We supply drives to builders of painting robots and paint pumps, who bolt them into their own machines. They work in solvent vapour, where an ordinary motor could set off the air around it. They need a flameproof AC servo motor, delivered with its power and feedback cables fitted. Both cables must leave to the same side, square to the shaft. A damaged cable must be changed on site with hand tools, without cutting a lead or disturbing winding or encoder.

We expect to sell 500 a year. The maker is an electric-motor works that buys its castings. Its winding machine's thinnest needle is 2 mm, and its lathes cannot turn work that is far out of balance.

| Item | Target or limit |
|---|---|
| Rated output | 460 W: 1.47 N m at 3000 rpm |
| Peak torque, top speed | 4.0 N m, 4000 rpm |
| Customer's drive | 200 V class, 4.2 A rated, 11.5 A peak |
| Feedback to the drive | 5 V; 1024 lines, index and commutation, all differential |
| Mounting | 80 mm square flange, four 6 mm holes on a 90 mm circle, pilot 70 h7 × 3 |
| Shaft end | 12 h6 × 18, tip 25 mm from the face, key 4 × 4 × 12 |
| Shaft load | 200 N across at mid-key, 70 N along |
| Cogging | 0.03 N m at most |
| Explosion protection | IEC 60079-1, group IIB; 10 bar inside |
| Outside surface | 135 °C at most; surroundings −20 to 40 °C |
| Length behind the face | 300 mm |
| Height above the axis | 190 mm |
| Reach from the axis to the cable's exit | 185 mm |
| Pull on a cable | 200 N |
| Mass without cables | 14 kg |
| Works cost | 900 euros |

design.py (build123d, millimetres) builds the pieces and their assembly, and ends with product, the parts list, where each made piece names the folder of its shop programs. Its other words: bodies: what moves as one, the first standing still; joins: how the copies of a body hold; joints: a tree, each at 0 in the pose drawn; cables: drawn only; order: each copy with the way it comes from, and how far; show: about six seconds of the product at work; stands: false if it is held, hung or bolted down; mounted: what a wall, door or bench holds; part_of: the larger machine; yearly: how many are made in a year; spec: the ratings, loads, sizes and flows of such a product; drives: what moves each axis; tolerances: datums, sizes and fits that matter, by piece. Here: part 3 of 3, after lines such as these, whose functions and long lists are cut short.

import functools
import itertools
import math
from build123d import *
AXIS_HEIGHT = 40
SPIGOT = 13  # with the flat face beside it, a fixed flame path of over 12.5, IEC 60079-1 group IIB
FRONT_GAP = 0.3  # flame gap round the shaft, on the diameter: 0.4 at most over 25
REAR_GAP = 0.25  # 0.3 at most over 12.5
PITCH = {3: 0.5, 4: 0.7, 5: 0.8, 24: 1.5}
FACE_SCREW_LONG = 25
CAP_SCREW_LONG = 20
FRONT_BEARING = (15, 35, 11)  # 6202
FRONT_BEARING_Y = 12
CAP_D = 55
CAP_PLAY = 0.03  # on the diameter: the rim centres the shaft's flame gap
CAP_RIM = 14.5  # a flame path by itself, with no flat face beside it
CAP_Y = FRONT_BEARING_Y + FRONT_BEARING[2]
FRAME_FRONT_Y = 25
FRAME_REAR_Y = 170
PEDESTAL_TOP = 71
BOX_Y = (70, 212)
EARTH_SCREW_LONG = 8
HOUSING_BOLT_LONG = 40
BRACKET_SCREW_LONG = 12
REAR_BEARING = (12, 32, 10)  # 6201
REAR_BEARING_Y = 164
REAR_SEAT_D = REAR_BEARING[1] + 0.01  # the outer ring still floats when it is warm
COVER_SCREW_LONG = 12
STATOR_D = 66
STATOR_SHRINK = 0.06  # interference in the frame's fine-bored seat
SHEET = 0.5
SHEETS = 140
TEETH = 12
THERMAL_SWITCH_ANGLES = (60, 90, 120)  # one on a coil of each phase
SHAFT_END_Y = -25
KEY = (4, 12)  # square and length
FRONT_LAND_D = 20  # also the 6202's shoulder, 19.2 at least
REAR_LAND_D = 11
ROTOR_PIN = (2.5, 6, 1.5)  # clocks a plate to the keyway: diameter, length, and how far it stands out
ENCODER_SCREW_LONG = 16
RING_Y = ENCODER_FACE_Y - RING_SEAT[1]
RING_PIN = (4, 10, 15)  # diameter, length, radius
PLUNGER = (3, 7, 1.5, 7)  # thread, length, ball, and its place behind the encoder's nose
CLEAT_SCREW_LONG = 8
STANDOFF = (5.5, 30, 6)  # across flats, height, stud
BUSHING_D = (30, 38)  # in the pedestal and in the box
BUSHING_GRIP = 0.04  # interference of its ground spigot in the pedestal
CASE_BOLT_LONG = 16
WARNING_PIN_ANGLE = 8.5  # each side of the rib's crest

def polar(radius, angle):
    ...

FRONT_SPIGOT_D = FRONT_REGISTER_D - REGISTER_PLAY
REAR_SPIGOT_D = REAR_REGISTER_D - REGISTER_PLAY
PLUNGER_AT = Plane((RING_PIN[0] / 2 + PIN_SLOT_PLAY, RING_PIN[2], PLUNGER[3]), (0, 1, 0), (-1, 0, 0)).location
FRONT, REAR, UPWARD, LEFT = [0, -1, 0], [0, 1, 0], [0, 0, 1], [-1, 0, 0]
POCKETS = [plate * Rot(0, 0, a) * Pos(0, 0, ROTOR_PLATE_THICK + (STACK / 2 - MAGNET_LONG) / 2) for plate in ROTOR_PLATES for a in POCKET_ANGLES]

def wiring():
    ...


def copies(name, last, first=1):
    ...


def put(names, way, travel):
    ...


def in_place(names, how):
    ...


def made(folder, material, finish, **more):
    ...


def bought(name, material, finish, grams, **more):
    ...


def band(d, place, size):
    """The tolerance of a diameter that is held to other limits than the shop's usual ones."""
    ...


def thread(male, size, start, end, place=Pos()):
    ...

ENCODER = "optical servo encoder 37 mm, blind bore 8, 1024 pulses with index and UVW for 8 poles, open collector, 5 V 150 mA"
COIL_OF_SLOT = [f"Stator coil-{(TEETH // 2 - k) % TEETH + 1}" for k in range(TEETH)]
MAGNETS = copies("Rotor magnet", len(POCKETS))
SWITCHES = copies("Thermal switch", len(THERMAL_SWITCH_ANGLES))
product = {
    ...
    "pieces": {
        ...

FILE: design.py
        "Caution plate": made("caution_plate", "aluminium 5052-H32", "aluminium"),
        "Stator coil": bought("enamelled copper winding wire 0.75 mm, grade 2, class F, 24 turns", "copper", "copper", 16.3),
        "Rotor magnet": bought("sintered NdFeB arc magnet N42SH, 150 C, ground to size, nickel plated", "NdFeB", "nickel", 6.9),
        "Rotor band": bought("resin-impregnated glass banding tape 0.3 mm, class H", "glass fibre and epoxy resin", "amber plastic", 4.5),

        "Rotor pin": {"bought": f"ISO2338 {ROTOR_PIN[0]}x{ROTOR_PIN[1]}"},
        "Thermal switch": bought("winding thermal switch 120 C in an insulating cap, opens when hot, 250 V 2.5 A", "steel", "white plastic", 1),
        "Star crimp": bought("insulated parallel crimp 2.5 mm2", "copper, tinned", "white plastic", 0.8),
        "Head resin": bought("heat-conducting epoxy potting resin, class F", "epoxy resin", "amber plastic", 20),
        "Key": bought("square-ended parallel key DIN6885 B 4 x 4 x 12, steel C45", "steel C45", "bright steel", 1.5),
        "Front bearing inner ring": bought("deep groove ball bearing 6202-2RS C3, 15 x 35 x 11", "bearing steel 100Cr6", "bright steel", 19),
        "Front bearing outer ring": bought("deep groove ball bearing 6202-2RS C3, 15 x 35 x 11", "bearing steel 100Cr6", "bright steel", 26),
        "Rear bearing inner ring": bought("deep groove ball bearing 6201-2RS C3, 12 x 32 x 10", "bearing steel 100Cr6", "bright steel", 16),
        "Rear bearing outer ring": bought("deep groove ball bearing 6201-2RS C3, 12 x 32 x 10", "bearing steel 100Cr6", "bright steel", 21),
        "Circlip": bought("shaft circlip DIN 471 15 x 1, groove 14.3 x 1.1", "spring steel", "blackened spring steel", 0.7),
        "Rotor circlip": bought("shaft circlip DIN 471 20 x 1.2, groove 19 x 1.3", "spring steel", "blackened spring steel", 1.3),
        "Wave washer": bought("wave spring washer for bearing 6201, 31.6 x 26.4 x 0.4, free height 2.5, 50 N at 1.6", "spring steel", "bright steel", 0.7, flexible=True),
        "Lip seal": bought("rotary shaft seal 14 x 26 x 7, type B with steel case, FKM", "rubber", "steel", 5.5),
        "Face screw": {"bought": f"ISO4762 M4x{FACE_SCREW_LONG}"},
        "Cap screw": {"bought": f"ISO4762 M4x{CAP_SCREW_LONG}"},
        "Face screw resin": bought("white epoxy sealing resin", "epoxy resin", "#f2f0e4 plastic", 0.1),
        "Cap screw resin": bought("white epoxy sealing resin", "epoxy resin", "#f2f0e4 plastic", 0.4),
        "Bracket screw": {"bought": f"ISO10642 M4x{BRACKET_SCREW_LONG}"},
        "Ring pin": {"bought": f"ISO2338 {RING_PIN[0]}x{RING_PIN[1]}"},
        "Encoder body": bought(ENCODER, "aluminium", "black plastic", 40, threads=[thread(False, PLUNGER[0], 0, -PLUNGER[1] - 1, PLUNGER_AT)]),
        "Encoder plunger": bought("ball plunger M3 x 7, slot, steel, 1.5 to 3 N, as sold in the encoder", "mild steel", "blackened steel", 0.3, threads=[thread(True, PLUNGER[0], 0, -PLUNGER[1])]),
        "Encoder hub": bought(ENCODER, "stainless steel", "bright steel", 10),
        "Encoder screw": {"bought": f"ISO4762 M3x{ENCODER_SCREW_LONG}"},
        "Cleat": bought("synchro mounting cleat 9.5 mm for M3", "stainless steel", "stainless steel", 1),
        "Cleat screw": {"bought": f"ISO4762 M3x{CLEAT_SCREW_LONG}"},
        "Standoff": bought("male-female hexagon standoff M3 x 30 + 6, 5.5 across flats, brass", "brass", "brass", 6.7, threads=[thread(True, 3, -1.5 * PITCH[3], -STANDOFF[2]), thread(False, 3, STANDOFF[1], STANDOFF[1] - STANDOFF[2])]),
        "Board screw": {"bought": f"ISO7045 M3x{STANDOFF[2]}"},
        "Encoder socket": bought("JST B8B-PH-K socket, 8 ways, 2 A", "PA66", "white plastic", 0.4),
        "Encoder plug": bought("JST PHR-8 keyed plug, 8 ways, 2 A", "PA66", "ivory plastic", 0.4),
        "Signal socket": bought("JST B14B-PHDSS socket, 14 ways, 3 A", "PA66", "white plastic", 0.6),
        "Signal plug": bought("JST PHDR-14VS keyed plug, 14 ways, 3 A", "PA66", "ivory plastic", 0.6),
        "Lock washer": bought("spring lock washer M5, DIN 7980, square section, 5.1 x 8.8 x 1.6", "spring steel", "blackened steel", 0.4),
        "Small lock washer": bought("spring lock washer M3, DIN 7980, square section, 3.1 x 5.6 x 1", "spring steel", "zinc steel", 0.1),
        "Earth lock washer": bought("spring lock washer M4, DIN 7980, square section, 4.1 x 7 x 1.2, phosphor bronze", "phosphor bronze", "brass", 0.2),
        "Cover lock washer": bought("spring lock washer M4, DIN 7980, square section, 4.1 x 7 x 1.2", "spring steel", "blackened steel", 0.2),
        "Cover screw": {"bought": f"ISO4762 M4x{COVER_SCREW_LONG}", "finish": "blackened steel"},
        "Housing bolt": {"bought": f"ISO4762 M5x{HOUSING_BOLT_LONG}", "finish": "blackened steel"},
        "Foot bolt": {"bought": f"ISO4762 M5x{CASE_BOLT_LONG}", "finish": "blackened steel"},
        "Gland bolt": {"bought": f"ISO4762 M5x{CASE_BOLT_LONG}", "finish": "blackened steel"},
        "Power potting": bought("epoxy potting resin", "epoxy resin", "amber plastic", 7),
        "Signal potting": bought("epoxy potting resin", "epoxy resin", "amber plastic", 7),
        "Earth terminal": bought("bare crimp ring terminal M4, 0.5-1.5 mm2, bent 90 degrees", "copper, tinned", "tin", 0.6),
        "Earth screw": {"bought": f"ISO7045 M4x{EARTH_SCREW_LONG}", "material": "brass", "finish": "brass"},
        "Earth washer": bought("small washer ISO 7092 M4, brass", "brass", "brass", 0.15),
        "Power socket": bought("Molex Mini-Fit Plus HCS vertical socket, 6 ways, 13 A 600 V", "PA66", "white plastic", 2),
        "Power plug": bought("Molex Mini-Fit Plus HCS keyed latching plug, 6 ways, 13 A 600 V", "PA66", "ivory plastic", 2.5),
        "Feedback socket": bought("JST B14B-PUDSS socket, 14 ways, 3 A", "PA66", "white plastic", 1),
        "Feedback plug": bought("JST PUDP-14V-S keyed latching plug, 14 ways, 3 A", "PA66", "ivory plastic", 1),
        "Power sleeve": bought("woven glass fibre sleeving, bore 14.5", "glass fabric", "#efeee4 fabric", 4),
        "Signal sleeve": bought("woven glass fibre sleeving, bore 14.5", "glass fabric", "#efeee4 fabric", 3),
        "Sleeve tie": bought("black nylon cable tie, 2.5 wide", "pa66", "black nylon", 0.3),
        "Drive pin": bought("grooved pin 2 x 4, round head, steel, ISO 8746", "mild steel", "zinc steel", 0.15),
        "Power cable tie": bought("white nylon cable tie, 4.8 wide", "pa66", "natural white nylon", 1.45),
        "Signal cable tie": bought("white nylon cable tie, 4.8 wide", "pa66", "natural white nylon", 1.45),
    },
    "bodies": {
        "stator": ["Frame-1"],
        "rotor": [
            "Shaft-1", "Key-1", "Rotor yoke-1", "Rotor band-1", *copies("Rotor plate", 2), *copies("Rotor pin", 2), *MAGNETS,
            "Front bearing inner ring-1", "Rear bearing inner ring-1", "Circlip-1", "Rotor circlip-1", "Encoder hub-1", "Small lock washer-1", "Encoder screw-1",
        ],
    },
    "joints": [{"name": "shaft", "type": "hinge", "on": "stator", "moves": "rotor", "at": [0, 0, AXIS_HEIGHT], "axis": FRONT}],
    # 96 turns a phase, with the magnets at 90 C, give 0.37 N m an ampere in the air gap: 1.56 at the rated 4.2 A, and 4.17 at the peak of 11.5 A; 4000 rpm
    "drives": [{"joint": "shaft", "by": ["Stator coil-1", "Rotor magnet-1"], "rated": 1.47, "peak": 4.0, "speed": 4000 * 6, "brake": False}],
    "joins": [
        *[[name, "Frame-1", "press"] for name in copies("Lamination", SHEETS)],  # the heated frame is shrunk on the bonded stack
        *[[a, b, "glue"] for a, b in zip(copies("Lamination", SHEETS - 1), copies("Lamination", SHEETS, 2))],  # bonding varnish
        ["End insulator-1", "Lamination-1", "glue"], ["End insulator-2", f"Lamination-{SHEETS}", "glue"],
        *[[name, "End insulator-1", "tie"] for name in copies("Stator coil", TEETH)],  # each is wound round its tooth and both insulators
        *[[liner, coil, "glue"] for liner, coil in zip(copies("Slot liner", TEETH), COIL_OF_SLOT)],  # impregnating varnish
        *[[wedge, coil, "glue"] for wedge, coil in zip(copies("Slot wedge", TEETH), COIL_OF_SLOT)],
        *[[name, f"Stator coil-{a * TEETH // 360 + 1}", "glue"] for name, a in zip(SWITCHES, THERMAL_SWITCH_ANGLES)],
        *[["Head resin-1", name, "glue"] for name in ("End insulator-1", "Star crimp-1", *SWITCHES, *copies("Stator coil", TEETH))],
        *[[name, "Shaft-1", "press"] for name in ("Rotor yoke-1", *copies("Rotor plate", 2), *copies("Rotor pin", 2), "Front bearing inner ring-1", "Rear bearing inner ring-1", "Key-1")],
        *[[name, "Rotor yoke-1", "glue"] for name in MAGNETS],
        *[["Rotor band-1", name, "glue"] for name in copies("Rotor plate", 2) + MAGNETS],  # wound on under tension, and cured
        ["Circlip-1", "Shaft-1", "snap"], ["Rotor circlip-1", "Shaft-1", "snap"],
        ["Lip seal-1", "Front bracket-1", "press"],  # its case is sold 0.15 over the size drawn
        *[[name, "Front bracket-1", "glue"] for name in copies("Face screw resin", 4) + copies("Cap screw resin", 3)],
        ["Ring pin-1", "Encoder ring-1", "press"],
        ["Encoder socket-1", "Driver board-1", "solder"], ["Signal socket-1", "Driver board-1", "solder"],
        ["Encoder plug-1", "Encoder socket-1", "press"], ["Signal plug-1", "Signal socket-1", "press"],  # their contacts and a detent hold them
        ["Lead bushing-1", "Frame-1", "press"], ["Lead bushing-2", "Encoder housing-1", "press"],
        ["Power potting-1", "Lead bushing-1", "glue"], ["Signal potting-1", "Lead bushing-2", "glue"],
        ["Power socket-1", "Power potting-1", "glue"], ["Feedback socket-1", "Signal potting-1", "glue"],
        ["Power plug-1", "Power socket-1", "press"], ["Feedback plug-1", "Feedback socket-1", "press"],  # their contacts and a latch hold them
        ["Power sleeve-1", "Clamp nut-1", "press"], ["Signal sleeve-1", "Clamp nut-2", "press"],  # tucked in, and held by the spring of the weave
        ["Sleeve tie-1", "Signal sleeve-1", "tie"],
        *[[name, "Frame-1", "press"] for name in copies("Drive pin", 2)],  # each pin's grooves raise ribs that are not drawn
        *[[name, "Terminal box-1", "press"] for name in copies("Drive pin", 6, 3)],
        *[[name, "Terminal box-2", "press"] for name in copies("Drive pin", 10, 7)],
    ],
    # Supply, from the servo drive in its cabinet, behind its 10 A breaker, its overload trip, and a contactor that the emergency stop and the thermal switches open:
    #   U, V, W: 200 V class, 4.2 A rated, 11.5 A peak. Power cable, cores of 1.25 mm2, 13 A plug in the front box, to the three phases in star.
    #   Earth: power cable to the earth screw in the front box; feedback shield to the one in the rear box; outer earth screw on the frame.
    #   Thermal switches, one in each phase, in series: 24 V 20 mA from the drive's stop input, by two cores of the power cable and the same plug.
    #   Encoder and board: 5 V 0.45 A from the drive, by one pair of 0.3 mm2 of the feedback cable (0.2 V lost) and the 3 A plug in the rear box, and from the board by eight leads to the encoder.
    #   A, B, Z, U, V, W: from the board's two line drivers, by six pairs of the feedback cable, to the drive's RS-422 inputs.
    "cables": wiring(),
    "order": [
        put("Frame-1", UPWARD, 120),
        {"group": "stator", "steps": [
            *[put(name, REAR, 10) for name in copies("Lamination", SHEETS)],
            put(copies("Slot liner", TEETH), REAR, 80),
            put("End insulator-1", FRONT, 15),
            put("End insulator-2", REAR, 15),
            in_place(copies("Stator coil", TEETH), "wound"),
            put(copies("Slot wedge", TEETH), REAR, 95),
            put(SWITCHES, FRONT, 15),
            put("Star crimp-1", FRONT, 15),
            in_place(["Head resin-1"], "poured"),  # in a split mould, round a mandrel in the bore
        ]},
        put("@stator", REAR, 130),  # with its leads laid ahead of it, which are drawn up into the pedestal as they reach it
        put("Lead bushing-1", UPWARD, 20),
        in_place(["Power potting-1"], "poured"),  # on a stopper, which comes out through the empty frame
        put("Power socket-1", UPWARD, 10),  # soldered to the leads, and set into the wet resin
        {"group": "rotor", "steps": [
            put("Shaft-1", UPWARD, 30),
            put("Rotor pin-1", UPWARD, 10),
            put("Rotor plate-1", REAR, 140),
            put("Rotor yoke-1", REAR, 130),
            put("Rotor pin-2", UPWARD, 10),
            put("Rotor plate-2", REAR, 65),
            put("Rotor circlip-1", REAR, 60),
            *[put(name, list(Plane(pocket).x_dir), 10) for name, pocket in zip(MAGNETS, POCKETS)],
            in_place(["Rotor band-1"], "wound"),  # then the rotor is magnetised in a fixture that its keyway clocks, and balanced
            put("Bearing cap-1", FRONT, 85),
            put(["Front bearing inner ring-1", "Front bearing outer ring-1"], FRONT, 55),
            put("Circlip-1", FRONT, 45),
            put(["Rear bearing inner ring-1", "Rear bearing outer ring-1"], REAR, 45),
            put("Front bracket-1", FRONT, 70),
            put(copies("Cap screw", 3), FRONT, 60),
        ]},
        put("@rotor", FRONT, 185),
        put(copies("Face screw", 4), FRONT, 40),
        put("Wave washer-1", REAR, 35),
        put("Rear bracket-1", REAR, 50),
        put(copies("Bracket screw", 2), REAR, 30),
        {"group": "ring", "steps": [put("Encoder ring-1", REAR, 10), put("Ring pin-1", REAR, 15)]},
        put("@ring", REAR, 20),
        put(copies("Cleat", 3), REAR, 20),
        put(["Encoder body-1", "Encoder hub-1"], REAR, 20),  # with the hub's index mark at the key
        put("Encoder plunger-1", LEFT, 15),
        put("Small lock washer-1", REAR, 10),
        put("Encoder screw-1", REAR, 25),
        put(copies("Standoff", 4), REAR, 35),
        {"group": "board", "steps": [put("Driver board-1", REAR, 10), put(["Encoder socket-1", "Signal socket-1"], REAR, 10)]},
        put("@board", REAR, 15),
        put(copies("Small lock washer", 8, 5), REAR, 15),
        put(copies("Board screw", 4), REAR, 15),
        put("Encoder plug-1", REAR, 15),
        # The board now powers the encoder from a test lead, and its body is turned until U is in phase with the winding; the cleats are screwed down through the board's notches
        put(copies("Small lock washer", 4, 2), REAR, 45),
        put(copies("Cleat screw", 3), REAR, 50),
        {"group": "housing", "steps": [
            put("Encoder housing-1", REAR, 10), put("Lead bushing-2", UPWARD, 20), in_place(["Signal potting-1"], "poured"), put("Feedback socket-1", UPWARD, 10),
        ]},
        put("@housing", REAR, 65),
        put(copies("Lock washer", 4), REAR, 60),
        put(copies("Housing bolt", 4), REAR, 100),
        put("Signal plug-1", REAR, 35),  # through the open hatch
        put("Rear cover-1", REAR, 20),
        put(copies("Cover lock washer", 4), REAR, 15),
        put(copies("Cover screw", 4), REAR, 25),
        # Each cable comes with its plug and earth terminal crimped on, and with box and gland slid back along it; they lie on the bench while it is connected
        put(["Power plug-1", "Feedback plug-1"], UPWARD, 20),
        put(copies("Earth terminal", 2), UPWARD, 15),
        put(copies("Earth lock washer", 2), UPWARD, 15),
        put(copies("Earth screw", 2), UPWARD, 15),
        put("Earth washer-1", FRONT, 10),
        put("Earth lock washer-3", FRONT, 10),
        put("Earth screw-3", FRONT, 15),
        put(copies("Terminal box", 2), UPWARD, 45),  # each slides along its cable as it is lowered
        put(copies("Lock washer", 10, 5), UPWARD, 90),
        put(copies("Foot bolt", 6), UPWARD, 105),
        put(copies("Packing washer", 2), LEFT, 40),
        put(["Power packing-1", "Signal packing-1"], LEFT, 40),
        put(copies("Packing washer", 4, 3), LEFT, 20),
        put(copies("Gland", 2), LEFT, 20),
        put(copies("Lock washer", 16, 11), LEFT, 50),
        put(copies("Gland bolt", 6), LEFT, 65),
        put(["Power clamp ring-1", "Signal clamp ring-1"], LEFT, 30),
        put(copies("Clamp nut", 2), LEFT, 20),
        put(["Power sleeve-1", "Signal sleeve-1"], LEFT, 20),
        put("Lip seal-1", FRONT, 40),
        put("Key-1", UPWARD, 10),
        in_place(copies("Face screw resin", 4) + copies("Cap screw resin", 3), "poured"),
        put("Rating plate-1", LEFT, 10),
        put(copies("Drive pin", 2), LEFT, 10),
        put(copies("Warning plate", 2) + copies("Caution plate", 2), UPWARD, 10),
        put(copies("Drive pin", 9, 3)[::2], [0, *polar(1, 90 - WARNING_PIN_ANGLE)], 10),
        put(copies("Drive pin", 10, 4)[::2], [0, *polar(1, 90 + WARNING_PIN_ANGLE)], 10),
        in_place(["Sleeve tie-1", *copies("Power cable tie", 2), *copies("Signal cable tie", 2)], "tied"),  # the white ties grip only the coiled cables
    ],
    "show": [
        {"move": {"shaft": 90}, "seconds": 0.7},
        {"move": {"shaft": -90}, "seconds": 1},
        {"move": {"shaft": 1080}, "seconds": 2.6, "steady": True},
        {"move": {"shaft": 720}, "seconds": 1.7},
    ],
    "tolerances": {
        # The shaft's two flame gaps, and the seats and spigots that centre it in them
        "Shaft": {"features": [band(FRONT_LAND_D - FRONT_GAP, (0, CAP_Y + CAP_RIM, 0), "h7"), band(REAR_LAND_D - REAR_GAP, (0, RING_Y - SPIGOT / 2, 0), "h7")]},
        "Bearing cap": {"features": [band(FRONT_LAND_D, (0, CAP_RIM, 0), "H7"), band(CAP_D - CAP_PLAY, (0, CAP_RIM / 2, 0), "h7")]},
        "Front bracket": {"features": [
            band(CAP_D, (0, CAP_Y + CAP_RIM / 2, 0), "H7"),
            band(FRONT_BEARING[1], (0, FRONT_BEARING_Y + FRONT_BEARING[2] / 2, 0), "H6"),
            band(FRONT_SPIGOT_D, (0, FRAME_FRONT_Y + SPIGOT / 2, 0), "h7"),
        ]},
        "Rear bracket": {"features": [
            band(REAR_LAND_D, (0, RING_Y - SPIGOT / 2, 0), "H7"),
            band(REAR_SEAT_D, (0, REAR_BEARING_Y + REAR_BEARING[2] / 2, 0), "H6"),
            band(REAR_SPIGOT_D, (0, FRAME_REAR_Y - SPIGOT / 2, 0), "h7"),
        ]},
        # The bushing's fit, H6 on s6, carries the protective earth and stays tight in the cold
        "Lead bushing": {"features": [band(BUSHING_D[0] + BUSHING_GRIP, (0, 0, -SPIGOT / 2), [-0.005, 0.008])]},
        "Frame": {"features": [band(BUSHING_D[0], (0, BOX_Y[0], PEDESTAL_TOP - SPIGOT / 2), "H6")]},
        "Lamination": {"features": [band(STATOR_D + STATOR_SHRINK, (0, 0, SHEET / 2), [-0.01, 0.01])]},
    },
    "stands": False,
    "mounted": ["Front bracket-1"],  # bolted to its machine by the flange
    "part_of": "painting robot",
    "spec": {
        "grams": 12000,
        "volts": 200,
        "watts": 460,
        "mates": [["Front bracket-1", "PCD 90"]],
        "loads": [
            {"on": "Shaft-1", "newtons": 200, "way": [0, 0, -1], "at": [0, SHAFT_END_Y + KEY[1] / 2, AXIS_HEIGHT]},
            {"on": "Shaft-1", "newtons": 70, "way": REAR, "at": [0, SHAFT_END_Y, AXIS_HEIGHT]},
            {"joint": "shaft", "newton_metres": 4},
            *[{"in": name, "bar": 10} for name in ("Frame-1", "Encoder housing-1", "Terminal box-1")],  # an explosion inside
        ],
    },
}
